Our inspection crews fly cameras and sensors round masts, roofs and bridges, and carry the aircraft to site in a van or on foot. We need a folding hexacopter with landing gear that one person can open, fly and fold again by hand. We run the machines ourselves and pay for their repairs, so a broken arm must not mean a new aircraft or a trip to the factory. It is a middle-priced working tool, needed at 2,000 a year.

It flies outdoors, also in light rain, and lands on rough ground. The payload hangs under the aircraft on four M3 screws in a 124 × 40 mm rectangle. The wheelbase must suit our present flight settings.

| Need | Target or limit |
|---|---|
| Wheelbase, rotor to opposite rotor | 1,000 mm |
| Payload | 3 kg |
| Flight time without payload | 30 minutes |
| Mass ready to fly, without payload | 8 kg at most |
| Full thrust against loaded weight | at least 1.7 times |
| Size folded, standing on its gear | 600 × 550 mm, 600 mm high at most |
| Folding and unfolding | by hand, no tools |
| Clear height for the payload | at least 250 mm |
| Hard landing | 3 times the loaded weight, on one side of the gear |
| Push on the end of a folded arm | 50 N without damage |
| Changing an arm with its motor | hand tools, no soldering or gluing |
| Weather | light rain |

---

**Six rotors on a 500 mm circle**

I start with lift. Rotors on a 500 mm radius also stand 500 mm from their neighbours. An 18 inch propeller (457 mm) leaves 43 mm between tips. A 20 inch one (508 mm) would overlap, and a smaller one needs more power for the same lift, so it is 18 inch.

The parts add up to 7.23 kg and the wires to about 0.27 kg. That is 7.5 kg ready to fly, 10.5 kg with payload, which is 103 N. I estimate 32 N and 0.65 N m per propeller at 6,200 rpm. A loaded hover needs about 17.3 N each, so 0.65 × 17.3 / 32 = 0.35 N m. The 4114 outrunner gives 0.45 N m continuously and 0.8 at the peak, with direct drive. At 340 rpm per volt it makes 0.028 N m per ampere, so full thrust takes about 24 A with losses, from a 40 A speed controller. Its 0.65 N m is above the continuous rating, so it is for bursts only.

**Which way the arms fold**

The hinges sit 146 mm from the centre and the rotors 365 mm beyond them. If the arms swing level, they can turn only until each lies over the next hinge. The pods then reach about 350 mm from the centre, 700 mm across: too wide. Folded upward they stand over 800 mm high. Folded down, they hang round the battery like umbrella ribs, and this fits.

It also sets the height of the gear. The pins are 430 mm above the ground and the far edge of a pod is 395 mm from its pin, so the pods hang about 38 mm up, two of them over skids whose tops are at 24 mm. The arms rise by 8° in flight, so when folded they lean outward by 8°. Their tubes then pass the tray's corners with at least 28 mm to spare. In flight the 8° costs 1 % of the lift.

**A hinge that thrust closes**

Full thrust puts 32 N × 0.365 m = 11.7 N m on each hinge. I put the pin 14.5 mm below the tube's axis and let the two halves meet only on a pad 25 mm or more above the pin. Thrust then presses the pad shut with at most 470 N. Play here would be magnified: 0.1 mm at the pad is 1.5 mm at the motor. A snap latch leaves such play, so I use a union-nut collar with a 33.5 × 3 mm trapezoidal thread. Four turns free it. It only has to hold the arm up: a 0.3 kg drive at three times its weight makes 3.2 N m, or 220 N at the collar.

An unlocked arm should not drop on fingers. Disc springs on the M4 pin press stainless washers on the flanges of two plastic bushes with 520 N. At a friction of 0.3 that gives 2 × 0.3 × 3.55 mm × 520 N = 1.1 N m. A released arm sinks and should stop short of its end stop; when it is swung out, the brake adds 3 N at the motor.

The folded stop lies close under the shoulder. It acts 12 mm from the pin, so 50 N on the pod's far edge, 395 mm out, becomes 1.65 kN. I don't want the plastic floor to carry that, so a cast plate takes it and passes it by two 7 mm pegs into the hinge root.

The root, socket and stop plate are A380 die castings: 12,000 of each a year pays for dies, and only the fits are machined. The tube is bought carbon, 25 × 23 mm, bonded in the socket and clamped in the pod. A dog-point screw at each end keeps the motor square.

**Body as two chords**

The arms bend the body. A moulded PA6-GF30 tub, with a 3 mm floor and ribs 21 mm high on it, is the lower chord. A six-spoked 2 mm aluminium deck, screwed to all six roots, is the upper one. The ASA canopy therefore carries nothing. A folded sheet body would need many joints; at this volume one mould is better. The arm ports slant by 8°, so they are drilled in a jig, which saves six slanting cores.

**Gear, tray and payload**

Three times the loaded weight on one side is 309 N, or 155 N for each of its two struts. The skid stands 142 mm outboard of the strut's root. At the socket's mouth the lever is 125 mm: 19 N m on a 16 × 14 mm 6061-T6 tube, about 116 MPa against a yield near 276. A bent strut is a sawn tube held by pinch clamps, so it is cheap to replace. Foam pads are the only dampers.

The battery lies on an aluminium tray screwed under two moulded hangers, and the payload bolts under it. The tray's underside is 301 mm up; screw heads leave about 298 mm clear.

**Power and wires**

Hovering with payload takes 1,245 W, or 56 A at 22.2 V. Power goes with mass to the power 1.5, so without payload it is 1,245 × (7.5/10.5)^1.5 = 752 W. A 16 Ah pack of common lithium polymer cells weighs 2 kg and holds 355 Wh; using 80 % of it gives about 23 minutes. With 22 Ah of the same cells the aircraft weighs 8.25 kg, which is over the limit, hovers at 867 W and still lasts only 27 minutes. So the pack has high-energy pouch cells: 22 Ah in the same 2 kg and the same 94 × 160 × 62 mm, or 245 Wh/kg. That gives 488 Wh × 0.8 / 752 W, about 31 minutes, with hardly any margin for my estimate of the power. These cells cost more and give less current: 110 A continuously and 220 A for seconds, where the drives take 96 A and 175 A.

The pack plugs into a 110 A socket in a floor hatch. A power board gives each arm a fused XT60 outlet. Supply and signal wires run inside the tube, and every opening on the way passes the plug, so an arm comes off complete. A bow of slack inside the body feeds the fold. The supply pair is twisted for the compass's sake, and the satellite receiver stands at the nose, away from the battery leads. A latching button under the nose blocks the motor signals without help from the flight controller.

**Assembly and repair**

Roots go out through the ports from inside, then the stop plates, leg sockets, hangers, hatch and power board are fitted. Each pod is wired and run on the bench before it joins its tube. Arms are pinned, collared and plugged in. Gear and tray follow, then the deck with its avionics, the canopy, propellers and battery.

To change an arm, the crew removes the canopy, lifts the deck to reach the plug, and undoes collar and pin. The deck has 18 screws and six cable ties, which is the price of making it structural. Threadlocker on these screws would be a glue, to be renewed at each change, so they have dry nylon patches instead. A screw that has lost its drag must be replaced.

**Check against the brief**

- Wheelbase: met, 1,000 mm at the propeller seats.
- Payload: 3 kg is carried in the sums for thrust and gear; to be tested in flight. The tray's bending and the pull on its screws are still to be worked out. Its four M3 holes form the 124 × 40 mm rectangle asked for.
- Flight time: about 31 minutes by the sum above; to be timed.
- Mass: 7.5 kg by the sum of the parts and wires; to be weighed.
- Thrust: six times 32 N, less 1 % for the lean, against 103 N is about 1.85; to be tested.
- Folded size: met with the blades laid up along the arms, about 540 × 480 mm and 525 mm high.
- Folding by hand: met, with four turns of each collar and about 6 N at the motor, half of it weight and half brake. Left loose, a rotor can turn over in transit and let its folded blades hang to the ground, so a bright hook-and-loop strap, 20 × 300 mm, holds them to each tube. Six come with each aircraft. They must come off before the motors are armed, since one left on stops its rotor.
- Payload height: met, about 298 mm.
- Hard landing: the struts hold by calculation; the slit leg sockets and the pull on the floor's screw inserts are to be tested.
- Rough ground: to be tested. The skids stand 442 mm apart and are 366 mm long; if the aircraft tips too easily, they must be longer.
- Push on a folded arm: the stop's land sees about 77 MPa, against a yield near 160; the hinge eye, which I estimate at 108 MPa, is to be tested. Sideways, the same push puts 20 N m on an eye only 15 mm wide. Whether the M4 pin and the plastic bushes bear that must be worked out before release; if not, the hinge needs a thicker pin or a wider eye.
- Arm change: met with hand tools and without glue, thanks to the patched screws, but slow; it takes new cable ties. The spare arm must bring its own propeller, whose hub screws are set in threadlocker.
- Rain: to be tested. The body sheds water and drains, but is not sealed.
- Cost: not costed.

Other weak spots remain. The nylon pinch lugs take only 0.2 N m above the lock nut's drag, and 1 N m would break them. A cracked one could loosen a leg or a motor in flight, so a torque screwdriver with a scale comes with each aircraft, to read each nut's own drag as the screw runs in and add 0.2 N m to it. Wear of 0.05 mm in the fold brake costs 0.1 N m, so its pin must be reset at times. The battery leads still disturb the compass by a few degrees in a hover, which the flight controller must correct from the measured current.

The straps and the screwdriver are loose kit, which the model that follows doesn't show. Four trials hold up the release:

1. Weigh the pack and time a hover; if it lasts under 30 minutes, the pack needs lighter cells.
2. Try the torque screwdriver on new and used nuts.
3. Try the straps.
4. Load a leg socket, its floor inserts and a folded arm as the brief asks; a casting or moulding that yields needs thicker walls, a hinge pin that bends must be thicker, and inserts that pull out must be longer.

design.py (build123d, millimetres) builds the pieces and their assembly, and ends with product, the parts list, where each made piece names the folder of its shop programs. Its other words: bodies: what moves as one, the first standing still; joins: how the copies of a body hold; joints: a tree, each at 0 in the pose drawn; stops: copies that meet at the end of a range; cables: drawn only; order: each copy with the way it comes from, and how far; show: about six seconds of the product at work; carries: the load of its use; yearly: how many are made in a year; spec: the ratings, loads, sizes and flows of such a product; drives: what moves each axis; tools: tool points with their payload; balances: it walks, flies, swims or balances. Part 1 of 3:

FILE: design.py
"""Umbrella-folding hexacopter, 1000 mm wheelbase. The nose points to -y; arm 1 points along +x."""
import functools
import math

from build123d import *


# ---- Layout. An arm's own axes: x along the tube from the shoulder's end face, z along the motor ----
ARM_COUNT = 6
ARM_STEP = 360 / ARM_COUNT
DIHEDRAL = 8
SHOULDER_R = 154
ARM_Z = 445.5
PIVOT_X, PIVOT_Z = -10.5, -14.5
FOLD_ANGLE = 90
MOTOR_X = 355  # puts the propellers' seats on the 1000 mm wheelbase
DRAFT = 1
FINE_DRAFT = 0.6

# ---- Body: heights above the ground, outlines as (x, y, corner radius) of one quarter ----
FLOOR_Z, CREASE_Z, SEAM_Z = 416, 445, 469
BODY_WALL = 3
GASKET_T, GASKET_FREE = 2, 3  # squeezed and free
RIM_H = SEAM_Z - GASKET_T - FLOOR_Z
CORE_SEAM = [(0, -161, 110), (34, -151, 4), (48, -135, 4), (104, -99, 4)]
CORE_FLOOR = [(0, -148, 100), (29, -140, 4), (43, -127, 4), (93, -91, 4)]
SHOULDER_SEAM, SHOULDER_FLOOR = 27, 24  # half widths at the end face
SHOULDER_FLARE = 12
SHOULDER_INNER_R = 80
SHOULDER_UNDER = -22  # the underside, below the arm's axis
CORNER_R = 3.5
PORT_D, PORT_DEPTH = 35, 7
TONGUE_SLOT_W, TONGUE_SLOT_END = 16.8, -16.5
PIN_HEAD_HOLE, PIN_TIP_HOLE = 8.3, 4.3
RIB_T, RIB_H, RING_R = 2.2, 24, 66
RIB_LINE = [(61, 23), (142, 31)]  # each side of each arm
# The body sheds rain but is not sealed: the tongues' slots are open below, and what gets in leaves by the drains
DUCT_DRAIN_Y = 124
DRAINS = [*[(side * x, y) for side in (-1, 1) for x, y in ((69.5, 0), (45, 78), (45, -78))], (0, -78), (0, 78), (0, DUCT_DRAIN_Y)]
DUCT_W, DUCT_Y, DUCT_T = 60, 117, 3  # the walls that lead the fan's air to the tail's vents
VENT_COUNT, VENT_PITCH, VENT_W, VENT_H, VENT_Z = 9, 6, 2.6, 15, 432.5
VENT_INNER_Y, MESH_SIZE = 139, (55, 19, 0.3)
PANEL_W, PANEL_H, PANEL_T, PANEL_Z, PANEL_Y = 29, 15, 1, 454, -155
WINDOW_W, WINDOW_H = 23, 9
HATCH_Y, HATCH_W, HATCH_L, HATCH_T = 105, 56, 48, 1.5
HATCH_OPENING, HATCH_GASKET = (43, 20), (50, 27)
HATCH_RECESS, HATCH_GASKET_FREE = 1, 1.5
HATCH_SCREWS = [(x, y) for x in (-12, 12) for y in (-19, 19)]
BOARD_POSTS = [(x, y) for x in (-46, 46) for y in (-27, 27)]
TAIL_POSTS = [(x, 125) for x in (-22, 22)]  # they stand a board's thickness higher, and steady the deck under computer and fan
BOSS_H, POST_H = 13, 9  # the bosses of hatch, legs and hangers; the posts of the board
INSERT_HOLE, INSERT_BOSS_D = 5.6, 11  # for the standard M4 heat-set insert, 6.3 over its knurl

# ---- Canopy: heights above the seam ----
CANOPY_WALL = 2.2
CANOPY_LEAN, EAVES_R = 17, 2
CANOPY_TOP = [(0, -143, 125), (35, -135, 4), (47, -119, 4), (85, -88, 4)]  # where the skirt would stand above the crown
CANOPY_END_Y = 162
CANOPY_MIDDLE = dict(crown=56, ridge=(42, 54), foot=(53, 45), wing=(112, 19))
CANOPY_END = dict(crown=21, ridge=(34, 19), foot=(45, 12), wing=(112, -7))
LOBE_H, LOBE_RISE, LOBE_LEAN, LOBE_END_LEAN = 12, 11.5, 28, 5
CANOPY_SCREW_R, CANOPY_SCREW_SEAT, WASHER_T = 146, 10.5, 0.5
LOCATOR_X, LOCATOR_Y = 122, 68  # ribs in the side lobes place the canopy fore and aft, ribs at the waist place it across

# ---- Arm hinge and lock ----
THREAD_D, THREAD_PITCH, THREAD_DEPTH, THREAD_TIP, THREAD_ANGLE = 33.5, 3, 1.15, 1.3, 30  # stub trapezoidal thread
THREAD_CLEAR, THREAD_TAKEUP = 0.15, 0.12  # over the crests; along the arm, when the collar is tight
LOCK_TURNS = 4
SPLIT_X = 14.5  # where root and socket meet
BUTT_Z, BUTT_RELIEF = 10.5, 0.5  # they meet only on a pad above this height, far from the pin, so that no scatter binds them
ROOT_PARTING, ROOT_TAIL, ROOT_SHOULDER, ROOT_THREAD_END = -11, -35.5, 2.5, 6
ROOT_GROOVE_X, ROOT_RELIEF_D = 3.7, 31  # where the thread's groove starts, under the axis
ROOT_OD, ROOT_BORE, ROOT_SLOT, ROOT_EAR = 35, 24.6, 15.1, 22
ROOT_CHEEK, ROOT_CHEEK_END, ROOT_FOOT, ROOT_FOOT_T = (11, 15.2), -29, (21.8, 18.5), 6.5  # the feet taper to pass the legs' inserts
ROOT_BASE = SHOULDER_UNDER + BODY_WALL
ROOT_EAR_FRONT = (-6.8, -5.3)  # at the base and at the ear's top: it follows the shoulder's end wall
ROOT_SCREWS = [(x, side * y) for x, y in ((-32, 15), (-20, 17)) for side in (-1, 1)]
# The folded arm's heel lies on a land on the stop plate's nose, 12 from the pin: 50 N on the pod is 1.5 kN there. Two pegs hand that to the root, past the screws
STOP_PLATE, STOP_DRAFT = (20.5, 44, 3.5), 1.5  # under the floor, flush with the slot's end
STOP_LAND, STOP_NOSE_W, STOP_NOSE_L = 2, 14, 3  # the land's height, at the heel's end; behind its flat the nose runs out in a ramp
STOP_PEGS, PEG_D, PEG_L = [(-25.5, side * 13.2) for side in (-1, 1)], 7, 2  # PEG_L of them stands in the root
PEG_HOLE, PEG_HOLE_DEPTH, PEG_FLOOR_HOLE = 7.1, 2.4, 7.2
TOP_TAPPED, TOP_DRILLED = 7, 8.5
ROOT_BOSS_W, ROOT_PAD_W, ROOT_PAD_END = 9, 27, -1.5  # the canopy screw's boss, and the pad that the deck is screwed to
TIE_R, TIE_Y = 145, 9.5  # the deck's two screws on each root
PIN_D, PIN_L, PIN_BORE, PIN_THREAD_Y = 4, 50, 4.03, 9.5
BUSH_D, BUSH_L, BUSH_FLANGE_D, BUSH_FLANGE_T = 5.5, 6, 9.5, 0.75  # standard flanged bush for a 4 mm pin
SPOT_FACE_D = 14
# The fold's brake, along the pin: head, disc springs, a sleeve that slides in the near ear, thrust washer, the eye between its bushes' flanges, thrust washer, far cheek
THRUST_T, THRUST_HOLE, THRUST_TAIL, THRUST_LEG, THRUST_PLAY = 0.5, 4.3, 13, 10, 0.2  # tail and leg hook over the end of the floor's slot, so that it can't turn
CHEEK_FAR, CHEEK_GAP = ROOT_SLOT / 2 + THRUST_T, 0.2  # both cheeks are milled; the near one stands clear, so that the springs needn't bend the root
CHEEK_ENDS, CHEEK_TOP, CHEEK_CUTTER = (-24, -5.3), -8.5, 10
PIN_SLEEVE_D, PIN_SLEEVE_L, PIN_SLEEVE_PLAY = 6, 10, 0.02
SPRING_NOTCH_X, SPRING_NOTCH_Y = -13, -17.5  # the near ear is cut back for the springs
DISC_OD, DISC_ID, DISC_T, DISC_CONE = 8, 4.2, 0.4, 0.2  # disc spring DIN 2093 A 8
DISC_NESTED, DISC_PACKS, DISC_SQUEEZE = 3, 4, 0.12  # 3 x 173 = 520 N, at 0.48 of travel: two thirds of a turn of the pin
DISC_PACK_H = DISC_NESTED * DISC_T + DISC_CONE - DISC_SQUEEZE
SOCKET_OD, SOCKET_NOSE_D, SOCKET_SEAT, SOCKET_STEP, SOCKET_END = 31, 28, 22, 35, 48
SOCKET_LEDGE_D = 21  # the ledge that the tube stands on
SOCKET_PORT, SOCKET_PORT_Z, SOCKET_THROAT_X = (18, 12, 4), 3, 16.5  # the cables' way, which an XT60 plug passes
TONGUE_W, TONGUE_TOP, TONGUE_KNEE, GUTTER_W, EYE_R = 15, -4, -2, 3, 5.5
TONGUE_HEEL, TONGUE_RISE = 2.5, 0.3  # its flat underside runs on to just behind the collar, with this draft
SOCKET_SCREW_X = 28
DOG_D, DOG_L, SET_SCREW_L, DOG_SLOT = 2, 1, 4, (3.3, 2.1)  # an ISO 4028 M3 screw keys each end of the tube; the slots take up the tube's length
COLLAR_START, COLLAR_BAND, COLLAR_CREST, COLLAR_NECK, COLLAR_END, COLLAR_D, COLLAR_NOSE_D = 3.5, 8, 33, 42, 52, 38.6, 32.5
COLLAR_THREAD_END, COLLAR_RELIEF_END, COLLAR_BORE, COLLAR_NOSE_BORE = SPLIT_X, 18.5, 31.6, 28.4
COLLAR_GROOVE_X, COLLAR_RELIEF_D, COLLAR_LEAD_IN = ROOT_GROOVE_X - THREAD_PITCH / 2 + THREAD_TAKEUP, 34, 2
SEAL_X, SEAL_D, SEAL_CORD, SEAL_GROOVE_D, SEAL_GROOVE_W = 32.5, 28.5, 1.5, 28.7, 2  # O-ring 28.5 x 1.5, greased and squeezed 15 %
FLUTE_COUNT, FLUTE_END, FLUTE_W, FLUTE_DEPTH = 10, 29, 7, 0.5
TUBE_D, TUBE_BORE, TUBE_L = 25, 23, 296  # stock roll-wrapped carbon tube 25 x 23, cut to length
TUBE_SEAT_D = 25.1

# ---- Motor pod: origin where the arm's and the motor's axes cross ----
POD_D, POD_BOTTOM, POD_TOP, POD_WALL = 60, -11, 11.5, 2.8
POD_DECK, POD_DECK_T = 9, 3.5
SLEEVE_D, SLEEVE_END, POD_BLEND = 30, -74, 2
SLEEVE_SEAT = SOCKET_SEAT + TUBE_L - MOTOR_X
POD_LUGS, POD_LUG_Z = (-65.5, -47), -19
POD_LUG_FLARE, POD_LUG_KNEE, POD_LUG_BLEND = 5, 8, 2.5  # above its screw each lug widens and blends into the sleeve, so that the pinch meets no notch
POD_WEB_T, POD_WEB_END, POD_WEB_ANGLE = 2.4, -41, 52  # a web on each side, from the sleeve to the drum
TWIST_SCREW_X = -59
PHASE_R = 17.5  # the motor's leads come down on the arm's side
LID_D, LID_T, LID_SCREW_R = 56, 1.5, 24.5
ESC_SIZE, ESC_X = (30, 24, 7), -8
BULLET_D, BULLET_L, BULLET_SLEEVE, BULLET_Y = 3.5, 6.5, (4.6, 8), (-9.5, -4.75, 0)  # standard 3.5 mm bullet plugs

# ---- Pinch lugs of pods, leg sockets and T-clamps: M3 x 12 and a lock nut, tightened to 0.2 N m above the nut's own drag; the slits stay open ----
LUG_R, LUG_HALF, LUG_SEAT, SLIT_W = 4.8, 6.5, 3.6, 1.8

# ---- Motor: outrunner 4114 ----
MOTOR_D, MOTOR_H, MOTOR_BASE_D, MOTOR_BASE_T, BELL_SEAM, BELL_BAND = 48, 32, 46, 4, 24, 7.5
STATOR_D, STATOR_STACK, STATOR_Z, STATOR_SLOTS, MAGNET_COUNT = 41, 14, 8.5, 24, 28
MOTOR_TUBE_D, MOTOR_SHAFT_D = 13, 4
BEARING_D, BEARING_W, BEARING_Z = 9, 4, (1.5, 20)  # ball bearing 684
MOTOR_PCD = 25  # standard motor foot, 4 x M3
PROP_SEAT = 32.5
PROP_SCREW_X = 6  # standard propeller seat, 2 x M3 12 apart and a 4 mm pilot

# ---- Folding propeller, 18 inch, with a pitch of 8.7 inch at three quarters of its radius ----
PROP_D = 457
BLADE_PIVOT = 10.5
HUB_T, HUB_END_R, HUB_SIDE_R, PIVOT_POST_D, STOP_POST_D = 3, 7, 4.5, 6, 5
BLADE_ROOT_T, BLADE_ROOT_R, BLADE_HOLE, WAVE_GAP, CAP_T = 6.5, 8, 6.1, 0.6, 2
BLADE_TONGUE, BLADE_TONGUE_W, BLADE_TONGUE_TOP = (18, 41), 8, 7.1  # the raised rib on the root, from radius to radius
BLADE_POCKET, BLADE_POCKET_W, BLADE_POCKET_DEPTH = (15, 31), 7, 3  # cores out the root from below
WAVE_ID, WAVE_OD, WAVE_T, SHIM_T = 6.2, 12, 0.15, 0.2  # the wave washer is 0.9 high when free
HUB_H = HUB_T + BLADE_ROOT_T + SHIM_T + WAVE_GAP
# radius, leading edge (x, z), trailing edge (x, z), lands at the two edges, rise of back and belly
# The blade's mass lies level with its eye, so that its pull does not add to the bending by its lift
BLADE_ROWS = [
    (21, (-BLADE_ROOT_R, BLADE_ROOT_T / 2), (BLADE_ROOT_R, BLADE_ROOT_T / 2), (BLADE_ROOT_T, BLADE_ROOT_T), (0, 0)),
    (30, (-10, 4.2), (8.5, 3), (3.8, 3.4), (1, 0.8)),
    (40, (-13, 5.3), (13, 0.6), (1.4, 1.2), (2.8, 0.8)),
    (46, (-13, 5.7), (19.5, -2.4), (1.2, 0.9), (3, 0.5)),
    (54, (-12.8, 5.7), (22, -3.6), (1.2, 0.9), (3, 0.4)),
    (PROP_D / 2 - 0.2, (-5, 5), (8.5, 3.3), (1, 0.9), (0.8, 0.1)),
]

# ---- Landing gear ----
SKID_X, SKID_D, SKID_L, LEG_Y, SPLAY = 221, 18, 366, 58.5, 19.5
STRUT_D, STRUT_L, LEG_TUBE_WALL = 16, 395, 1
PAD_D, PAD_L, PAD_BORE = 30, 100, 16.5  # the foam is stretched over the skid
SKID_Z = PAD_D / 2
LEG_L = (FLOOR_Z - SKID_Z) / math.cos(math.radians(SPLAY))
LEG_X = SKID_X - LEG_L * math.sin(math.radians(SPLAY))
CLAMP_PLAY, LEAD_IN = 0.1, 0.8
TEE_STEM_BORE, TEE_BORE = STRUT_D + 0.2, SKID_D - 0.1  # the skid springs the slit open, so the pinch screws draw the sleeve tight before the stem
TEE_SLEEVE_D, TEE_SLEEVE_L, TEE_STEM_D, TEE_STEM_H, TEE_SEAT, TEE_LUG, TEE_BLEND = 23, 44, 21, 42, 11.5, (13, 36), 3
TEE_BAND_D, TEE_BAND_Z = 22, 31
LEG_SOCKET_D, LEG_SOCKET_L, LEG_FLANGE, LEG_LUG, LEG_GUSSET_T = 22, 50, (27, 41, 6), (13.5, 42), 5
LEG_SOCKET_SEAT = LEG_L - STRUT_L - TEE_SEAT
LEG_SCREW_X, LEG_SCREW_Y, LEG_HOLE = 9, 15, 4.3
LEG_SCREWS = [(x, y) for x in (-LEG_SCREW_X, LEG_SCREW_X) for y in (-LEG_SCREW_Y, LEG_SCREW_Y)]

# ---- Battery tray ----
TRAY_Z, TRAY_W, TRAY_L, TRAY_T = 303, 178, 216, 2
HANGER_X, RAIL_W, RAIL_H, POST_Y, POST_W, HANGER_SKIN = 76.5, 12.5, 9, 44, 25, 2.6
HANGER_H = FLOOR_Z - TRAY_Z
HANGER_FOOT_T, HANGER_FOOT_END, HANGER_SCREW = 4, -30, (-24.5, 59)
HANGER_OUTSIDE = [(RAIL_W, 0), (RAIL_W, 22), (6, 42), (6, 69), (-14.5, HANGER_H)]
HANGER_INSIDE = [(-19, HANGER_H - HANGER_FOOT_T - 0.06), (0, 68), (0, 0)]
TRAY_SCREW_X, TRAY_SCREW_Y = 5.5, (-104, -56.5, 56.5, 104)
BATTERY_SIZE, BATTERY_PAD_T = (94, 160, 62), 1.5
STRAP_Y, STRAP_W, STRAP_T = 42, 20, 1.5
TRAY_END_SLOTS, TRAY_TIE_SLOTS = (87, 97), [(60, 97), (43, 88)]
PAYLOAD_HOLES = [(x, y) for x in (-62, 62) for y in (-20, 20)]
TRAY_WINDOWS, TRAY_WINDOW = [(x, y) for x in (-19, 19) for y in (-63, 0, 63)], (26, 20)

# ---- Grommet, standoffs, safety button, fan, ring lugs and cable ties, as sold
DECK_GROMMET = dict(hole=25, bore=19, panel=2, outside=31, flange=2)
STANDOFF_M = 3  # both threads, major diameter
STANDOFF_PITCH = 0.5  # thread pitch
STANDOFF_L = 40  # length of the hexagon, the height that it gives
STANDOFF_STUD = 6  # stud length
STANDOFF_AF = 5.5  # width across flats
STANDOFF_DEPTH = 6  # female thread depth
BUTTON_BARREL = 12  # barrel thread, major diameter
BUTTON_HEAD = 14  # head diameter
BUTTON_HEAD_H = 1.5  # head height
BUTTON_BUTTON = 9  # button diameter
BUTTON_RAISE = 0.3  # how far the button stands above the head
BUTTON_TRAVEL = 1.5  # button travel
BUTTON_THREAD_L = 12  # threaded length behind the panel's front
BUTTON_DEPTH = 18  # depth behind the panel's front, without the tabs
BUTTON_TABS = [[-2.5, 0], [2.5, 0]]  # tabs' places, x and y
BUTTON_TAB_L = 5  # tab length
BUTTON_NUT = 14  # nut across flats
BUTTON_PANEL = 2  # panel thickness for which the nut is drawn
BUTTON_RING = []  # diameter of the light ring, on lit sizes
FAN_S = 30  # side of the square frame
FAN_T = 10  # depth of the frame
FAN_P = 24  # pitch of the four screw holes
FAN_HOLE = 3.2  # screw hole
FAN_BORE = 27.6  # air duct's inner diameter
FAN_HUB = 16  # rotor hub's diameter
FAN_BLADES = 7  # blades
FAN_ARMS = 3  # struts that hold the motor
FAN_ARM = 1.8  # depth of the struts
RING_LUG_HOLE = 6.4  # hole in the palm
RING_LUG_B = 11  # palm width
RING_LUG_T = 2  # palm thickness
RING_LUG_REACH = 20.5  # from the hole to the tube's end
RING_LUG_TUBE = 6.8  # tube diameter
RING_LUG_BARREL = 9  # tube length for the crimp
CABLE_TIE_W, CABLE_TIE_T, CABLE_TIE_HEAD = 2.5, 1, (4.7, 5, 3.6)

# ---- Electrics
BOARD_D, BOARD_T, BOARD_Z = 126, 2, FLOOR_Z + POST_H
OUTLET_R, OUTLET_SIZE, OUTLET_PIN_Y, OUTLET_HOLE, PLUG_H, PLUG_NOSE = 51, (8.2, 15.6, 16), 3.6, 4.5, 8, 7  # standard XT60
TERMINAL_PINS, TERMINAL_HOLE = [(x, y) for x in (0, -4, 4) for y in (0, -4, 4)], 1.9
SIGNAL_R = 59  # each arm's signal header
TERMINALS, TERMINAL_SIZE, TERMINAL_TAPPED, TERMINAL_WASHER_T = [(-10.5, 52), (10.5, 52)], (12, 12, 16), 12, 1.6  # minus and plus
BOARD_HEADERS = {"power": (0, -57), "motors": (0, -49.3), "computer": (-4.5, -41), "safety": (13.5, -56)}
ARM_WIRE, SIGNAL_WIRE = 3.4, 1.6
TWIST_R, SIGNAL_Y = 1.75, 4.35  # an arm's two supply wires wind about one line, and its signal pair lies beside them
HARNESS_R, HARNESS_Y, HARNESS_W, HARNESS_SLOT = 66, 0.85, 8.7, (3.5, 2)  # a tie holds each arm's wires under the deck
# The deck is the frame's top chord: its six spokes tie the hinge roots to each other. It also spreads the computer's heat
DECK_Z, DECK_T = BOARD_Z + BOARD_T + STANDOFF_L, 2
DECK_OUTLINE = [(22, -124, 12), (60, -36, 10), (60, 36, 10), (DUCT_W / 2 + 2, 112, 10)]
DECK_TAIL_GAP = 0.6
SPOKE_END, SPOKE_WIDTHS, SPOKE_WINDOW = 150, (56, 28), ((92, 128), 12)
DECK_HOLE_Y, DECK_HOLE_D = -55, DECK_GROMMET["hole"]
DAMPER_SIZE, DAMPER_SPOTS = (12, 12, 4), [(x, y) for x in (-14, 14) for y in (-28, 28)]
CONTROLLER_SIZE = (44, 76, 14)
# The satellite receiver and its compass stand close under the canopy, at the end away from the battery's leads
GNSS_D, GNSS_H, GNSS_Y, GNSS_POST_L, GNSS_PCD = 50, 13, -95, 20, 30
COMPUTER_SIZE, COMPUTER_Y, COMPUTER_HOLES = (66, 48, 18), 86, [(x, y) for x in (-29, 29) for y in (-20, 20)]
FAN_Y, FAN_SCREWS = 133, [(x, y) for x in (-FAN_P / 2, FAN_P / 2) for y in (-FAN_P / 2, FAN_P / 2)]
MODEM_SIZE, RECEIVER_SIZE, RADIO_X = (24, 42, 10), (18, 34, 9), 46
# The avionics' sockets all open upward
JACK_SIZE = (7, 4, 4)
CONTROLLER_JACKS = {"lamp": (-13.5, -31), "power": (-4.5, -31), "motors": (4.5, -31), "satellite": (13.5, -31), "radio": (15, 8), "computer": (0, 31)}
COMPUTER_JACKS = {"modem": (-26, -18), "power": (-14, -18), "controller": (0, -18), "fan": (14, -18)}
MODEM_JACKS, RECEIVER_JACKS = {"computer": (0, 14)}, {"controller": (0, 8)}
LAMP_SIZE = (21, 7, 7)
INLET_SIZE, INLET_H, INLET_FLANGE, INLET_SCREW_X, INLET_PIN_X, BATTERY_PLUG_H = (31, 15), 13, (42, 17, 4), 18.3, 7.5, 26  # QS8
BUTTON_Y, PLUG_GRIP = -100, 0.04

ARMS = range(ARM_COUNT)
SIDES = (1, -1)
UP = (Align.CENTER, Align.CENTER, Align.MIN)
DOWN = (Align.CENTER, Align.CENTER, Align.MAX)


# ================================ Sketch helpers ================================
def tan(degrees):
    return math.tan(math.radians(degrees))


def anticlockwise(corners):
    area = sum(a[0] * b[1] - b[0] * a[1] for a, b in zip(corners, [*corners[1:], corners[0]]))
    return list(corners) if area > 0 else list(corners)[::-1]


def rounding(before, corner, after, radius):
    """Start, middle and end of the arc that rounds a corner."""
    back, on = (before - corner).normalized(), (after - corner).normalized()
    half = math.radians(back.get_angle(on)) / 2
    reach = radius / math.tan(half)
    return corner + back * reach, corner + (back + on).normalized() * (radius / math.sin(half) - radius), corner + on * reach


def contour(corners, plane=Plane.XY):
    """A face within corners (x, y) or (x, y, radius)."""
    corners = anticlockwise(corners)
    points = [plane.from_local_coords((c[0], c[1], 0)) for c in corners]
    turns = [rounding(points[i - 1], p, points[(i + 1) % len(points)], c[2]) if len(c) > 2 and c[2] else (p,) for i, (p, c) in enumerate(zip(points, corners))]
    edges = []
    for turn, following in zip(turns, [*turns[1:], turns[0]]):
        if len(turn) > 1:
            edges.append(Edge.make_three_point_arc(*turn))
        edges.append(Edge.make_line(turn[-1], following[0]))
    return Face(Wire(edges))


def inset(corners, by):
    """The same outline, moved inward all round."""
    corners, moved = anticlockwise(corners), []
    for i, c in enumerate(corners):
        a, p, b = (Vector(q[0], q[1]) for q in (corners[i - 1], c, corners[(i + 1) % len(corners)]))
        m, n = (Vector(-d.Y, d.X).normalized() for d in (p - a, b - p))
        p += (m + n) * (by / (1 + m.dot(n)))
        radius = max(c[2] - math.copysign(1, m.cross(n).Z) * by, 0.5) if len(c) > 2 and c[2] else 0
        moved.append((p.X, p.Y, radius))
    return moved


def mirrored_y(half):
    return [*half, *[(c[0], -c[1], *c[2:]) for c in half[::-1] if c[1]]]


def mirrored_x(half):
    return [*half, *[(-c[0], *c[1:]) for c in half[::-1] if c[0]]]


def oblong(width, height, radius=0, x=0, y=0):
    return [(x + i * width / 2, y + j * height / 2, radius) for i, j in ((1, -1), (1, 1), (-1, 1), (-1, -1))]


def across(x):
    """The plane square to X at x; its own axes are Y and Z."""
    return Plane.YZ.offset(x)


def spot(place, x=0, y=0, z=0):
    return tuple(round(v, 4) for v in (place * Pos(x, y, z)).position)


def way(place, x, y, z):
    return [round(v, 6) for v in (place * Pos(x, y, z)).position - place.position]


def on_circle(radius, count, start=45):
    return [(radius * math.cos(a), radius * math.sin(a)) for a in (math.radians(start + 360 * i / count) for i in range(count))]


# ================================ Where things stand ================================
BODY_AT = Pos(0, 0, FLOOR_Z)
ARM_AT = [Rot(0, 0, ARM_STEP * k) * Pos(SHOULDER_R, 0, ARM_Z) * Rot(0, -DIHEDRAL, 0) for k in ARMS]
SHOULDER_AT = [BODY_AT.inverse() * arm for arm in ARM_AT]  # the arms, from the body's origin
POD_AT = [arm * Pos(MOTOR_X, 0, 0) for arm in ARM_AT]
MOTOR_AT = [pod * Pos(0, 0, POD_DECK) for pod in POD_AT]
HUB_AT = [motor * Pos(0, 0, PROP_SEAT) for motor in MOTOR_AT]
BLADE_AT = [[hub * Rot(0, 0, turn) * Pos(0, BLADE_PIVOT, HUB_T) for turn in (0, 180)] for hub in HUB_AT]
LEGS = [(side, end * LEG_Y) for side in SIDES for end in SIDES]
LEG_SOCKET_AT = [Pos(side * LEG_X, y, FLOOR_Z) * Rot(0, 0, 90 - 90 * side) for side, y in LEGS]
TEE_AT = [Pos(side * SKID_X, y, SKID_Z) * Rot(0, -side * SPLAY, 0) * Rot(0, 0, -90 * side) for side, y in LEGS]
HANGER_AT = [Rot(0, 0, turn) * Pos(HANGER_X, 0, TRAY_Z) for turn in (0, 180)]
HATCH_AT = Pos(0, HATCH_Y, FLOOR_Z - HATCH_T)
OUTLET_AT = [Rot(0, 0, ARM_STEP * k) * Pos(OUTLET_R, 0, BOARD_Z + BOARD_T) for k in ARMS]
DECK_TOP = Pos(0, 0, DECK_Z + DECK_T)
POST_TOPS = [*[(x, y, POST_H) for x, y in BOARD_POSTS], *[(x, y, POST_H + BOARD_T) for x, y in TAIL_POSTS]]  # from the body's origin
DECK_POSTS = BOARD_POSTS + TAIL_POSTS
CANOPY_SCREW_AT = [Rot(0, 0, ARM_STEP * k) * Pos(CANOPY_SCREW_R, 0, SEAM_Z) for k in ARMS]
ROOT_TOP_AT = ARM_AT[0].inverse() * CANOPY_SCREW_AT[0]  # the canopy screw's boss, on the root
ROOT_TIES_AT = [ARM_AT[0].inverse() * Pos(TIE_R, side * TIE_Y, DECK_Z) for side in SIDES]  # the deck's screws, on the root
DECK_TIES = [spot(arm * at)[:2] for arm in ARM_AT for at in ROOT_TIES_AT]
DOG_SEAT = Pos(0, 0, TUBE_BORE / 2 + SET_SCREW_L)  # an anti-twist screw's top, from the tube's axis
STRUT_DOWN = Rot(0, -SPLAY, 0)  # in a leg socket, the strut runs along this frame's -z
SIDEWAYS = Rot(-90, 0, 0)  # turns z to +y
ALONG = Rot(0, 90, 0)  # turns z to +x
BUSH_SEATS = [Pos(PIVOT_X, side * (ROOT_SLOT / 2 - BUSH_FLANGE_T), PIVOT_Z) * Rot(-90 * side, 0, 0) for side in SIDES]
THRUST_SEATS = [Pos(PIVOT_X, y, PIVOT_Z) * Rot(90, 0, 0) for y in (CHEEK_FAR, THRUST_T - CHEEK_FAR)]
PIN_SLEEVE_SEAT = THRUST_SEATS[1] * Pos(0, 0, THRUST_T)
SPRING_SEAT = PIN_SLEEVE_SEAT * Pos(0, 0, PIN_SLEEVE_L)
PIN_SEAT = SPRING_SEAT * Pos(0, 0, DISC_PACKS * DISC_PACK_H)
GNSS_AT = DECK_TOP * Pos(0, GNSS_Y, GNSS_POST_L)
GNSS_HOLES = on_circle(GNSS_PCD / 2, 3, 90)
HARNESS_AT = [Rot(0, 0, ARM_STEP * k) * Pos(HARNESS_R, HARNESS_Y, DECK_Z) for k in ARMS]
POD_PINCHES = [Pos(x, 0, POD_LUG_Z) * SIDEWAYS for x in POD_LUGS]
ESC_AT = Pos(ESC_X, 0, POD_BOTTOM + LID_T)  # in a pod
BULLET_SEATS = [Pos(ESC_SIZE[0] / 2, y, ESC_SIZE[2] / 2) * ALONG for y in BULLET_Y]  # on a speed controller
TEE_PINCHES = [Pos(side * TEE_LUG[0], 0, TEE_LUG[1]) * SIDEWAYS for side in SIDES]
LEG_PINCH = STRUT_DOWN * Pos(LEG_LUG[0], 0, -LEG_LUG[1]) * SIDEWAYS
FLOOR_INSERTS = [spot(socket, x, y)[:2] for socket in LEG_SOCKET_AT for x, y in LEG_SCREWS] + [spot(hanger, HANGER_SCREW[0], end * HANGER_SCREW[1])[:2] for hanger in HANGER_AT for end in SIDES]
HUB_POSTS = [(PROP_SCREW_X, 0), (-PROP_SCREW_X, 0), (0, BLADE_PIVOT), (0, -BLADE_PIVOT)]
POST_REACH = math.hypot(PROP_SCREW_X, BLADE_PIVOT)
BLADE_FOLD = round(180 - math.degrees(math.atan2(PROP_SCREW_X, BLADE_PIVOT) + math.asin((BLADE_ROOT_R + STOP_POST_D / 2) / POST_REACH)), 1)


# ================================ Body and canopy ================================
def core_outline(quarter):
    return mirrored_x(mirrored_y(quarter))


def shoulder_outline(half_width, end=SHOULDER_R):
    return mirrored_y([(SHOULDER_INNER_R, -half_width - (end - SHOULDER_INNER_R) * tan(SHOULDER_FLARE)), (end, -half_width, CORNER_R)])


def tub(floor, seam, wall, above):
    """Three sections from the floor over the crease to the rim, a wall further in."""
    crease = CREASE_Z - FLOOR_Z
    rows = [(0, floor, wall), (crease, seam, wall + (RIM_H - crease) * tan(1.5)), (RIM_H + above, seam, wall - above * tan(1.5))]
    return [contour(inset(corners, by), Plane.XY.offset(z)) for z, corners, by in rows]


@functools.cache
def body_core(wall=0, above=0):
    with BuildPart() as core:
        loft(tub(core_outline(CORE_FLOOR), core_outline(CORE_SEAM), wall, above), ruled=True)
    return core.part


@functools.cache
def body_form(wall=0, above=0):
    """The body's outside, or with a wall the room in it."""
    with BuildPart() as shoulder:
        loft(tub(shoulder_outline(SHOULDER_FLOOR, SHOULDER_R - 1), shoulder_outline(SHOULDER_SEAM), wall, above), ruled=True)
    with BuildPart() as form:
        add(body_core(wall, above))
        with PolarLocations(0, ARM_COUNT):
            add(shoulder.part)
        with Locations(*[at * Pos(0, 0, SHOULDER_UNDER + wall) for at in SHOULDER_AT]):
            Box(200, 240, 40, align=DOWN, mode=Mode.SUBTRACT)  # the underside rises with each arm
        extrude(contour(oblong(HATCH_W + 4 - 2 * wall, HATCH_L + 4 - 2 * wall, 6, 0, HATCH_Y), Plane.XY.offset(wall)), 8, taper=-3)  # flat seat for the hatch
        if wall:
            split(bisect_by=Plane.XY.offset(wall), keep=Keep.TOP)
    return form.part


@functools.cache
def tongue_slot():
    """The slot under a hinge root, in which the arm's tongue swings."""
    with BuildPart() as slot:
        sides = [(TONGUE_SLOT_W / 2, PIVOT_Z), (TONGUE_SLOT_W / 2 + 10 * tan(DRAFT), PIVOT_Z - 10)]
        extrude(contour(mirrored_x(sides), across(TONGUE_SLOT_END)), 2 - TONGUE_SLOT_END)
    return slot.part


@functools.cache
def end_openings(end):
    """The vents in the nose (-1) or the tail (1), and the nose's window."""
    with BuildPart() as openings:
        outward = lambda y, z: Plane((0, y, z - FLOOR_Z), (1, 0, 0), (0, end, 0))
        with BuildSketch(outward(end * VENT_INNER_Y, VENT_Z)):
            with GridLocations(VENT_PITCH, 0, VENT_COUNT, 1):
                Rectangle(VENT_W - 0.4, VENT_H)
        extrude(amount=30, taper=-DRAFT)
        if end < 0:
            extrude(contour(oblong(WINDOW_W, WINDOW_H, 1), outward(PANEL_Y + 5, PANEL_Z)), 5)
            extrude(contour(oblong(PANEL_W + 0.4, PANEL_H + 0.4, 1.7), outward(PANEL_Y, PANEL_Z)), 14, taper=-3)
    return openings.part


@functools.cache
def body_moulding():
    floor = Plane.XY.offset(BODY_WALL / 2)
    (r0, y0), (r1, y1) = RIB_LINE
    waist, walls = CORE_SEAM[-1][0], oblong(DUCT_W, 60, 6, 0, DUCT_Y + 30)
    with BuildPart() as duct:
        extrude(contour(inset(walls, -DUCT_T / 2), floor), RIM_H - 0.2 - BODY_WALL / 2, taper=FINE_DRAFT)
        extrude(contour(inset(walls, DUCT_T / 2), floor), RIM_H, taper=-FINE_DRAFT, mode=Mode.SUBTRACT)
    with BuildPart() as rib_pair:
        for side in SIDES:
            extrude(contour([(r, side * y + i * RIB_T * 0.6) for r, y, i in ((r0, y0, -1), (r1, y1, -1), (r1, y1, 1), (r0, y0, 1))], floor), RIB_H - BODY_WALL / 2, taper=FINE_DRAFT)
    with BuildPart() as ribs:
        with PolarLocations(0, ARM_COUNT):
            add(rib_pair.part)
        with BuildSketch(floor):  # these carry the legs' moments across the body and into the ring
            with Locations(*[(0, end * (LEG_Y + LEG_SCREW_Y)) for end in SIDES]):
                Rectangle(2 * waist, 1.2 * RIB_T)
            with Locations(*[(0, end * (LEG_Y - LEG_SCREW_Y)) for end in SIDES]):
                Rectangle(2 * waist, 1.2 * RIB_T)
            Circle(RING_R, mode=Mode.SUBTRACT)
        extrude(amount=RIB_H - BODY_WALL / 2, taper=FINE_DRAFT)
        add(duct.part)
        add(body_form(BODY_WALL / 2, 2), mode=Mode.INTERSECT)
        revolve(contour([(RING_R - 1.35, 1), (RING_R + 1.35, 1), (RING_R + 1.1, RIB_H), (RING_R - 1.1, RIB_H)], Plane.XZ), Axis.Z)
        for x, y, top in POST_TOPS:
            with BuildSketch(floor):
                with Locations((x, y)):
                    Circle(4.3)
            extrude(amount=top - BODY_WALL / 2, taper=DRAFT)
        with BuildSketch(floor):
            with Locations(*FLOOR_INSERTS):
                Circle(INSERT_BOSS_D / 2)
            with Locations(*[(x, HATCH_Y + y) for x, y in HATCH_SCREWS]):
                Circle(3.4)
        extrude(amount=BOSS_H - BODY_WALL / 2, taper=DRAFT)
    with BuildPart() as room:
        add(body_form(BODY_WALL, 2))
        add(ribs.part, mode=Mode.SUBTRACT)
    with BuildPart() as body:
        add(body_form())
        with BuildSketch():  # level seats for the leg sockets
            with Locations(*[(side * LEG_X, y) for side, y in LEGS]):
                RectangleRounded(*LEG_FLANGE[:2], 4)
        extrude(amount=2.9)
        add(room.part, mode=Mode.SUBTRACT)
        with Locations(*SHOULDER_AT):
            add(tongue_slot(), mode=Mode.SUBTRACT)
        for end in SIDES:
            add(end_openings(end), mode=Mode.SUBTRACT)
        with Locations((0, HATCH_Y)):
            Box(*HATCH_OPENING, 2 * BODY_WALL + 1, mode=Mode.SUBTRACT)
        extrude(contour(oblong(HATCH_GASKET[0] + 0.4, HATCH_GASKET[1] + 0.4, 2, 0, HATCH_Y)), HATCH_RECESS, mode=Mode.SUBTRACT)
        with Locations(*DRAINS):
            Cylinder(1.5, 2 * BODY_WALL + 1, mode=Mode.SUBTRACT)
        with Locations((0, BUTTON_Y)):
            Cylinder(BUTTON_BARREL / 2 + 0.1, 2 * BODY_WALL + 1, mode=Mode.SUBTRACT)
        with Locations(*[(x, HATCH_Y + y) for x, y in HATCH_SCREWS]):
            Cylinder(1.2, BOSS_H - 2, align=UP, mode=Mode.SUBTRACT)
        with Locations(*FLOOR_INSERTS):
            Cylinder(INSERT_HOLE / 2, BOSS_H - 2, align=UP, mode=Mode.SUBTRACT)
        with Locations(*POST_TOPS):
            Cylinder(2, POST_H - 2, align=DOWN, mode=Mode.SUBTRACT)
        with Locations(*[spot(at, x, y, SHOULDER_UNDER + BODY_WALL / 2) for at in SHOULDER_AT for x, y in ROOT_SCREWS]):
            Cylinder(1.85, 2 * BODY_WALL, mode=Mode.SUBTRACT)
    return body.part


def make_body():
    with BuildPart() as body:
        add(body_moulding())
        with Locations(*[at * Pos(-PORT_DEPTH, 0) * ALONG for at in SHOULDER_AT]):  # the hinge roots' ports, drilled in place of six slanting side cores
            Cylinder(PORT_D / 2, 2 * PORT_DEPTH, align=UP, mode=Mode.SUBTRACT)
        for side, diameter in ((-1, PIN_HEAD_HOLE), (1, PIN_TIP_HOLE)):  # the hinge pins' holes
            with Locations(*[at * Pos(PIVOT_X, side * (ROOT_EAR + 4), PIVOT_Z) * SIDEWAYS for at in SHOULDER_AT]):
                Cylinder(diameter / 2, 9, mode=Mode.SUBTRACT)
        with Locations(*[at * Pos(x, y, SHOULDER_UNDER) for at in SHOULDER_AT for x, y in STOP_PEGS]):
            Cylinder(PEG_FLOOR_HOLE / 2, 2 * BODY_WALL + 1, mode=Mode.SUBTRACT)
    return body.part


def make_vent_mesh():
    """As it lies on the inside of the tail's wall."""
    width, height, thick = MESH_SIZE
    with BuildPart() as mesh:
        add(body_core(BODY_WALL, 2))
        add(body_core(BODY_WALL + thick, 2), mode=Mode.SUBTRACT)
        with Locations((0, VENT_INNER_Y, VENT_Z - FLOOR_Z)):
            Box(width, 40, height, mode=Mode.INTERSECT)
    return mesh.part


def canopy_section(y, row, wall):
    """Across the canopy: the crowned spine, its two steps and the wings."""
    drop, pull = 1.06 * wall, 0.25 * wall
    crown, (x1, z1), (x2, z2), (x3, z3) = row["crown"] - drop, *[(x - pull, z - drop) for x, z in (row["ridge"], row["foot"], row["wing"])]
    half = [(x1, z1, 6 - wall), (x2, z2, 6 + wall), ((x2 + x3) / 2, (z2 + z3) / 2 + 2, 300), (x3, z3), (x3, -16)]
    return contour(mirrored_x([(0, crown + 1, 7.5 * x1), *half]), Plane.XZ.offset(-y))


def lobe_roof(wall):
    """The plane of a lobe's top, a wall further in."""
    return Plane(Pos(SHOULDER_R - 1, 0, LOBE_H - 1.02 * wall) * Rot(0, LOBE_RISE, 0))


@functools.cache
def canopy_form(wall=0, below=0):
    """The canopy's outside, or with a wall the room in it."""
    base = Plane.XY.offset(-below)
    with BuildPart() as roof:
        loft([canopy_section(y, row, wall) for y, row in ((-CANOPY_END_Y, CANOPY_END), (0, CANOPY_MIDDLE), (CANOPY_END_Y, CANOPY_END))])
    with BuildPart() as dome:
        rows = ((base, CORE_SEAM, -below * tan(CANOPY_LEAN)), (Plane.XY.offset(CANOPY_MIDDLE["crown"] + 2), CANOPY_TOP, 0))
        loft([contour(inset(core_outline(quarter), 1.05 * wall + by), plane) for plane, quarter, by in rows], ruled=True)
        add(roof.part, mode=Mode.INTERSECT)
        if not wall:
            roof_edges = {edge for face in dome.faces() if face.bounding_box().min.Z > 1 for edge in face.edges()}
            fillet([edge for face in dome.faces() if face.bounding_box().min.Z < 1 for edge in face.edges() if edge in roof_edges], EAVES_R)
    with BuildPart() as lobe:
        rows = [(z, shoulder_outline(SHOULDER_SEAM - 1.15 * wall - z * tan(LOBE_LEAN) + (wall + z * tan(LOBE_END_LEAN)) * tan(SHOULDER_FLARE), SHOULDER_R - wall - z * tan(LOBE_END_LEAN))) for z in (-below, 30)]
        loft([contour([(x, y, r[0] - wall if r else 0) for x, y, *r in corners], Plane.XY.offset(z)) for z, corners in rows], ruled=True)
        top = lobe_roof(wall)
        split(bisect_by=top, keep=Keep.BOTTOM)
        if not wall:
            fillet(lobe.faces().filter_by(top)[0].edges().sort_by(Axis.X)[1:], 1.5)
    with BuildPart() as form:
        add(dome.part)
        with PolarLocations(0, ARM_COUNT):
            add(lobe.part)
    return form.part


@functools.cache
def canopy_screw_holes():
    with BuildPart() as holes:
        with PolarLocations(CANOPY_SCREW_R, ARM_COUNT):
            with Locations((0, 0, CANOPY_SCREW_SEAT)):
                Cone(3.65, 3.9, 8, align=UP)
                Cone(1.7, 1.85, CANOPY_SCREW_SEAT, align=DOWN)
    return holes.part


def canopy_locator(lean, height):
    """A rib that finds the body's rim, inside a wall that faces +x from the origin and leans in."""
    edge = -BODY_WALL - 0.3
    with BuildPart() as locator:
        side = [(edge - 4, -4), (edge - 0.8, -4), (edge, 0), (-1.2, 0), (-1.2 - height * tan(lean), height), (edge - 5, height)]
        extrude(contour(side, Plane.XZ), 2, both=True)
        extrude(contour([(-0.7, -5), (0.7, -5), (1, height + 1), (-1, height + 1)], across(-12)), 12, mode=Mode.INTERSECT)
    return locator.part


def make_canopy():
    waist, flank = CORE_SEAM[-1][0], SHOULDER_SEAM + (SHOULDER_R - LOCATOR_X) * tan(SHOULDER_FLARE)
    with BuildPart() as boss:
        loft([contour([(SHOULDER_R - 1.6, -r), (SHOULDER_R - 1.6, r), (CANOPY_SCREW_R - r, r, r - 0.3), (CANOPY_SCREW_R - r, -r, r - 0.3)], Plane.XY.offset(z)) for z, r in ((0, 4.4), (LOBE_H + 3, 5.7))], ruled=True)
        split(bisect_by=lobe_roof(CANOPY_WALL / 2), keep=Keep.BOTTOM)  # it ends inside the roof, which closes the screw's well all round
    with BuildPart() as canopy:
        add(canopy_form())
        add(canopy_form(CANOPY_WALL, 1), mode=Mode.SUBTRACT)
        with PolarLocations(0, ARM_COUNT):
            add(boss.part)
        with Locations(*[Rot(0, 0, turn) * Pos(waist, end * LOCATOR_Y) for turn in (0, 180) for end in SIDES]):
            add(canopy_locator(CANOPY_LEAN, 19))
        with Locations(*[Rot(0, 0, turn) * Pos(LOCATOR_X, end * flank) * Rot(0, 0, end * (90 - SHOULDER_FLARE)) for turn in (0, 180) for end in SIDES]):
            add(canopy_locator(LOBE_LEAN, 12.5))
        add(canopy_screw_holes(), mode=Mode.SUBTRACT)
    return canopy.part


def make_canopy_gasket():
    with BuildPart() as gasket:
        with BuildSketch():
            for wall, mode in ((0, Mode.ADD), (BODY_WALL + 0.1, Mode.SUBTRACT)):
                add(contour(inset(core_outline(CORE_SEAM), wall)), mode=mode)
                with PolarLocations(0, ARM_COUNT):
                    add(contour(inset(shoulder_outline(SHOULDER_SEAM), wall)), mode=mode)
        extrude(amount=GASKET_FREE)
    return gasket.part


def make_nose_panel():
    with BuildPart() as panel:
        with BuildSketch():
            RectangleRounded(PANEL_W, PANEL_H, 1.5)
        extrude(amount=PANEL_T)
    return panel.part


def make_floor_hatch():
    with BuildPart() as hatch:
        with BuildSketch():
            RectangleRounded(HATCH_W, HATCH_L, 5)
            with Locations(*HATCH_SCREWS, (0, DUCT_DRAIN_Y - HATCH_Y)):
                Circle(1.6, mode=Mode.SUBTRACT)
            RectangleRounded(INLET_SIZE[0] + 0.4, INLET_SIZE[1] + 0.4, 2, mode=Mode.SUBTRACT)  # cut-out of a QS8 panel socket
            with Locations(*[(side * INLET_SCREW_X, 0) for side in SIDES]):
                Circle(1.35, mode=Mode.SUBTRACT)
        extrude(amount=HATCH_T)
    return hatch.part


def make_hatch_gasket():
    with BuildPart() as gasket:
        with BuildSketch():
            RectangleRounded(*HATCH_GASKET, 2)
            RectangleRounded(*HATCH_OPENING, 1, mode=Mode.SUBTRACT)
        extrude(amount=HATCH_GASKET_FREE)
    return gasket.part

# ================================ Arm ================================
@functools.cache
def root_casting():
    """The hinge root as it leaves the die, with stock on the stub and the base."""
    front, base = SPLIT_X + 0.5 - ROOT_PARTING, ROOT_BASE - 0.8
    with BuildPart() as top_boss:
        for width, at, end in ((ROOT_BOSS_W, ROOT_TOP_AT, ROOT_PAD_END + 0.1), (ROOT_PAD_W, ROOT_TIES_AT[0], ROOT_PAD_END)):
            top = lambda x: at.position.Z - (x - at.position.X) * tan(DIHEDRAL)
            half = lambda x: width / 2 - (x - ROOT_PARTING) * tan(1.5)
            loft([contour(mirrored_x([(half(x), 8), (half(x), top(x))]), across(x)) for x in (ROOT_PARTING, end)], ruled=True)
    with BuildPart() as cheeks:
        for side in SIDES:
            section = lambda inner, outer, low, high: [(side * inner, low), (side * outer, low), (side * outer, high), (side * inner, high)]
            foot = ROOT_BASE + ROOT_FOOT_T
            loft([contour(inset(section(ROOT_SLOT / 2, wide, base, foot), (ROOT_PARTING - x) * tan(DRAFT)), across(x)) for x, wide in zip((ROOT_PARTING, ROOT_TAIL), ROOT_FOOT)], ruled=True)
            loft([contour(inset(section(*ROOT_CHEEK, foot - 2, high), (ROOT_PARTING - x) * tan(2)), across(x)) for x, high in ((ROOT_PARTING, 7), (ROOT_CHEEK_END, foot + 1.5))], ruled=True)
            ear = contour([(side * ROOT_SLOT / 2, base), (side * (ROOT_EAR + 0.03), base), (side * (ROOT_EAR + 0.03), -10.3, 1.5), (side * ROOT_SLOT / 2, -10.3)], across(ROOT_PARTING))
            for depth in (6, -3.2):
                extrude(ear, depth, taper=DRAFT)
        low, high = ROOT_EAR_FRONT
        extrude(contour([(low, base - 1), (low, ROOT_BASE), (high, -10), (0, -10), (0, base - 1)], Plane.XZ), ROOT_EAR + 1, both=True, mode=Mode.SUBTRACT)
    with BuildPart() as root:
        with BuildSketch(across(ROOT_PARTING)):
            Circle(ROOT_OD / 2)
        extrude(amount=front, taper=DRAFT)
        add(top_boss.part)
        with BuildSketch(across(ROOT_PARTING)):
            Circle(ROOT_BORE / 2)
        extrude(amount=front, taper=-1.5, mode=Mode.SUBTRACT)
        extrude(contour(oblong(ROOT_SLOT, 20, 0, 0, -15), across(ROOT_PARTING)), front, taper=-DRAFT, mode=Mode.SUBTRACT)
        add(cheeks.part)
    return root.part


def thread_turn(floor, mouth):
    """One turn of the lock's thread groove about z, from the radius of its floor to that of its mouth."""
    half = THREAD_TIP / 2 + abs(mouth - floor) * tan(THREAD_ANGLE / 2)
    with BuildPart() as turn:
        with BuildLine() as helix:
            Helix(THREAD_PITCH, THREAD_PITCH, floor)
        sweep(contour([(floor, -THREAD_TIP / 2), (mouth, -half), (mouth, half), (floor, THREAD_TIP / 2)], Plane.XZ), helix.line, is_frenet=True)
    return turn.part


def cheek_cuts():
    """The corners of the milled slot and of the springs' notch, each a cutter's radius inside its walls."""
    r, (back, front) = CHEEK_CUTTER / 2, CHEEK_ENDS
    spans = ((back, front, r - CHEEK_FAR - CHEEK_GAP, CHEEK_FAR - r), (SPRING_NOTCH_X, 0, -ROOT_EAR - r - 1, SPRING_NOTCH_Y - r))
    return [[(x0, y0), (x1, y0), (x1, y1), (x0, y1)] for x0, x1, y0, y1 in spans]


def make_hinge_root():
    r, relief = THREAD_D / 2, ROOT_RELIEF_D / 2
    groove = thread_turn(r - THREAD_DEPTH, r + 0.3)
    with BuildPart() as root:
        add(root_casting())
        revolve(contour([(ROOT_SHOULDER, relief), (ROOT_THREAD_END, relief), (ROOT_THREAD_END, r), (SPLIT_X - r + relief, r), (SPLIT_X, relief),
                         (SPLIT_X, 0), (SPLIT_X + 2, 0), (SPLIT_X + 2, 30), (ROOT_SHOULDER, 30)]), Axis.X, mode=Mode.SUBTRACT)
        for turn in range(4):
            with Locations(Pos(ROOT_GROOVE_X + turn * THREAD_PITCH, 0) * ALONG):
                add(groove, mode=Mode.SUBTRACT)
        with Locations((ROOT_TAIL / 2, 0, ROOT_BASE)):
            Box(60, 60, 2, align=DOWN, mode=Mode.SUBTRACT)
        with Locations(*[(x, y, ROOT_BASE) for x, y in ROOT_SCREWS]):
            Cylinder(1.5, ROOT_FOOT_T, align=UP, mode=Mode.SUBTRACT)  # M3
        with Locations(*[(x, y, ROOT_BASE) for x, y in STOP_PEGS]):
            Cylinder(PEG_HOLE / 2, PEG_HOLE_DEPTH, align=UP, mode=Mode.SUBTRACT)
        for path in cheek_cuts():
            extrude(contour(inset([(x, y, 0.01) for x, y in path], -CHEEK_CUTTER / 2), Plane.XY.offset(CHEEK_TOP)), ROOT_BASE - CHEEK_TOP, mode=Mode.SUBTRACT)
        with Locations(ROOT_TOP_AT, *ROOT_TIES_AT):
            add(tapped_hole(3, 2.5, TOP_TAPPED, TOP_DRILLED), mode=Mode.SUBTRACT)
        with Locations(Pos(PIVOT_X, 0, PIVOT_Z) * SIDEWAYS):
            Cylinder(PIN_D / 2, 30, align=UP, mode=Mode.SUBTRACT)  # M4
            with Locations((0, 0, PIN_THREAD_Y)):
                Cylinder(PIN_BORE / 2, PIN_L, align=DOWN, mode=Mode.SUBTRACT)
            Cylinder(PIN_SLEEVE_D / 2, ROOT_EAR, align=DOWN, mode=Mode.SUBTRACT)
    return root.part


def tapped_hole(thread, drill, depth, drilled):
    """A blind tapped hole that runs down from the origin."""
    with BuildPart() as hole:
        side = [(0, 1), (thread / 2, 1), (thread / 2, -depth), (drill / 2, -depth), (drill / 2, -drilled), (0, -drilled - 0.3 * drill)]
        revolve(contour(side, Plane.XZ), Axis.Z)
    return hole.part


def stop_land():
    """The two edges (x, z) of the land on which the folded arm's heel lies."""
    reach, slope = TONGUE_HEEL - PIVOT_X, TONGUE_RISE / (SPLIT_X + BUTT_RELIEF - PIVOT_X)
    return [(PIVOT_X - EYE_R + along * slope, PIVOT_Z - along) for along in (reach - STOP_LAND, reach)]


def stop_nose_section(x):
    """Across the stop plate's nose, which narrows downward."""
    tip = stop_land()[1][1]
    return contour(mirrored_x([(STOP_NOSE_W / 2 - (SHOULDER_UNDER - tip) * tan(STOP_DRAFT), tip), (STOP_NOSE_W / 2, SHOULDER_UNDER)]), across(x))


def make_stop_plate():
    (length, width, thick), top, front = STOP_PLATE, SHOULDER_UNDER, TONGUE_SLOT_END
    under, back, (upper, lower) = top - thick, front - length, stop_land()
    with BuildPart() as nose:
        side = [(back + 1, under + 0.5), (front - 1, under + 0.5), (front - 1, top), (front, top), (front + 0.1, upper[1] + 1), upper, lower, (front - STOP_NOSE_L, lower[1], 2)]
        extrude(contour(side, Plane.XZ), STOP_NOSE_W, both=True)
        extrude(stop_nose_section(back), -back, dir=(1, 0, 0), mode=Mode.INTERSECT)
    with BuildPart() as peg:
        slant, high = tan(STOP_DRAFT), BODY_WALL + PEG_L
        revolve(contour([(0, 0), (PEG_D / 2 + BODY_WALL * slant, 0), (PEG_D / 2 - (PEG_L - 0.4) * slant, high - 0.4), (PEG_D / 2 - 0.45, high), (0, high)], Plane.XZ), Axis.Z)
    with BuildPart() as plate:
        extrude(contour(oblong(length, width, 3, front - length / 2), Plane.XY.offset(top)), -thick, taper=STOP_DRAFT)
        add(nose.part)
        with Locations(*[(x, y, top) for x, y in STOP_PEGS]):
            add(peg.part)
        with Locations(*[(x, y, top) for x, y in ROOT_SCREWS]):
            Cone(1.75, 1.6, thick, align=DOWN, mode=Mode.SUBTRACT)
    return plate.part


def make_thrust_washer():
    """About the pin, with x along the arm."""
    r, end, floor = BUSH_FLANGE_D / 2, TONGUE_SLOT_END - PIVOT_X + THRUST_PLAY, ROOT_BASE - PIVOT_Z + THRUST_PLAY
    with BuildPart() as washer:
        with BuildSketch():
            add(contour([(r, r, 4), (-4, r, 4), (-THRUST_TAIL, floor + 3.5, 1), (-THRUST_TAIL, floor, 0.5), (end, floor, 0.3), (end, -THRUST_LEG, 0.5), (end + 3.5, -THRUST_LEG, 1), (r, -3.5, 4)]))
            Circle(THRUST_HOLE / 2, mode=Mode.SUBTRACT)
        extrude(amount=THRUST_T)
    return washer.part


def tongue_plan():
    face = SPLIT_X + BUTT_RELIEF
    half = lambda x: TONGUE_W / 2 - (face - x) * tan(FINE_DRAFT)
    return mirrored_y([(x, -half(x)) for x in (PIVOT_X - EYE_R - 1, face)])


def socket_port(x, wider):
    return contour(inset(oblong(*SOCKET_PORT, 0, SOCKET_PORT_Z), -wider), across(x))


@functools.cache
def socket_casting():
    """The tube socket as it leaves the die, with stock in the bore and on the nose."""
    r, face, end, under = SOCKET_OD / 2, SPLIT_X + BUTT_RELIEF, SOCKET_END, PIVOT_Z - EYE_R
    with BuildPart() as tongue:
        with BuildSketch(Plane.XZ):
            with BuildLine():
                eye = ThreePointArc((PIVOT_X, PIVOT_Z + EYE_R), (PIVOT_X - EYE_R, PIVOT_Z), (PIVOT_X, under))
                Polyline(eye @ 1, (face, under + TONGUE_RISE), (face, TONGUE_TOP), (TONGUE_KNEE, TONGUE_TOP - 0.3), eye @ 0)
            make_face()
        extrude(amount=TONGUE_W, both=True)
        extrude(contour(tongue_plan()), -25, mode=Mode.INTERSECT)
        floors = ((PIVOT_X - EYE_R, PIVOT_Z + EYE_R - 1.6), (TONGUE_KNEE + 2, PIVOT_Z + EYE_R - 1.2), (face, TONGUE_TOP - 2.5))
        loft([contour(mirrored_x([(GUTTER_W / 2 - x * tan(DRAFT), z, 1), (GUTTER_W / 2 - x * tan(DRAFT), 0)]), across(x)) for x, z in floors], ruled=True, mode=Mode.SUBTRACT)  # cores out the thick heel from above
        roofs = ((PIVOT_X + EYE_R, -r - 0.9), (TONGUE_HEEL + 2, -r - 0.6))
        loft([contour(mirrored_x([(GUTTER_W / 2 + x * tan(1.5), z, 1), (GUTTER_W / 2 + x * tan(1.5), under - 1)]), across(x)) for x, z in roofs], ruled=True, mode=Mode.SUBTRACT)  # and from below
        revolve(contour([(face, 0), (face, r), (TONGUE_HEEL, r + 0.14, 1.2), (TONGUE_HEEL, r + 7), (-20, r + 7), (-20, 0)]), Axis.X, mode=Mode.INTERSECT)  # it passes inside the collar's thread
    with BuildPart() as pad:
        with BuildSketch(across(SPLIT_X)):
            Circle(r - 0.1)
            add(contour(oblong(SOCKET_OD, SOCKET_OD, 0, 0, BUTT_Z + r), Plane.XY), mode=Mode.INTERSECT)
        extrude(amount=BUTT_RELIEF)
    with BuildPart() as socket:
        nose, bore, ledge = SOCKET_NOSE_D / 2, TUBE_SEAT_D / 2, SOCKET_LEDGE_D / 2
        revolve(contour([(face, 0), (face, r), (SOCKET_STEP + 0.4, r - 0.25), (SOCKET_STEP + 0.4, nose + 0.6), (end, nose + 0.35), (end, bore - 0.3),
                         (SOCKET_SEAT + 0.4, bore - 0.7), (SOCKET_SEAT + 0.4, ledge + 0.1), (SOCKET_SEAT - 0.3, ledge), (SOCKET_SEAT - 0.3, 0)]), Axis.X)
        loft([socket_port(face, 0.8), socket_port(SOCKET_THROAT_X, 0), socket_port(SOCKET_SEAT + 1, 0.2)], ruled=True, mode=Mode.SUBTRACT)  # its mouth flares where the cables bend
        add(tongue.part)
        add(pad.part)
    return socket.part


def make_tube_socket():
    nose, bore = SOCKET_NOSE_D / 2, TUBE_SEAT_D / 2
    with BuildPart() as socket:
        add(socket_casting())
        revolve(contour([(SOCKET_SEAT, 0), (SOCKET_SEAT, bore), (SOCKET_END - 0.4, bore), (SOCKET_END, bore + 0.4), (SOCKET_END, nose - 0.4), (SOCKET_END - 0.4, nose),
                         (SOCKET_STEP, nose), (SOCKET_STEP, 20), (SOCKET_END + 2, 20), (SOCKET_END + 2, 0)]), Axis.X, mode=Mode.SUBTRACT)
        revolve(contour(oblong(SEAL_GROOVE_W, 4, 0, SEAL_X, SEAL_GROOVE_D / 2 + 2)), Axis.X, mode=Mode.SUBTRACT)
        with Locations(*BUSH_SEATS):
            Cylinder(SPOT_FACE_D / 2, BUSH_FLANGE_T, align=UP, mode=Mode.SUBTRACT)
            Cylinder(BUSH_D / 2, TONGUE_W, mode=Mode.SUBTRACT)
        with Locations((SOCKET_SCREW_X, 0, 0)):
            Cylinder(1.5, SOCKET_OD, align=UP, mode=Mode.SUBTRACT)  # M3
    return socket.part
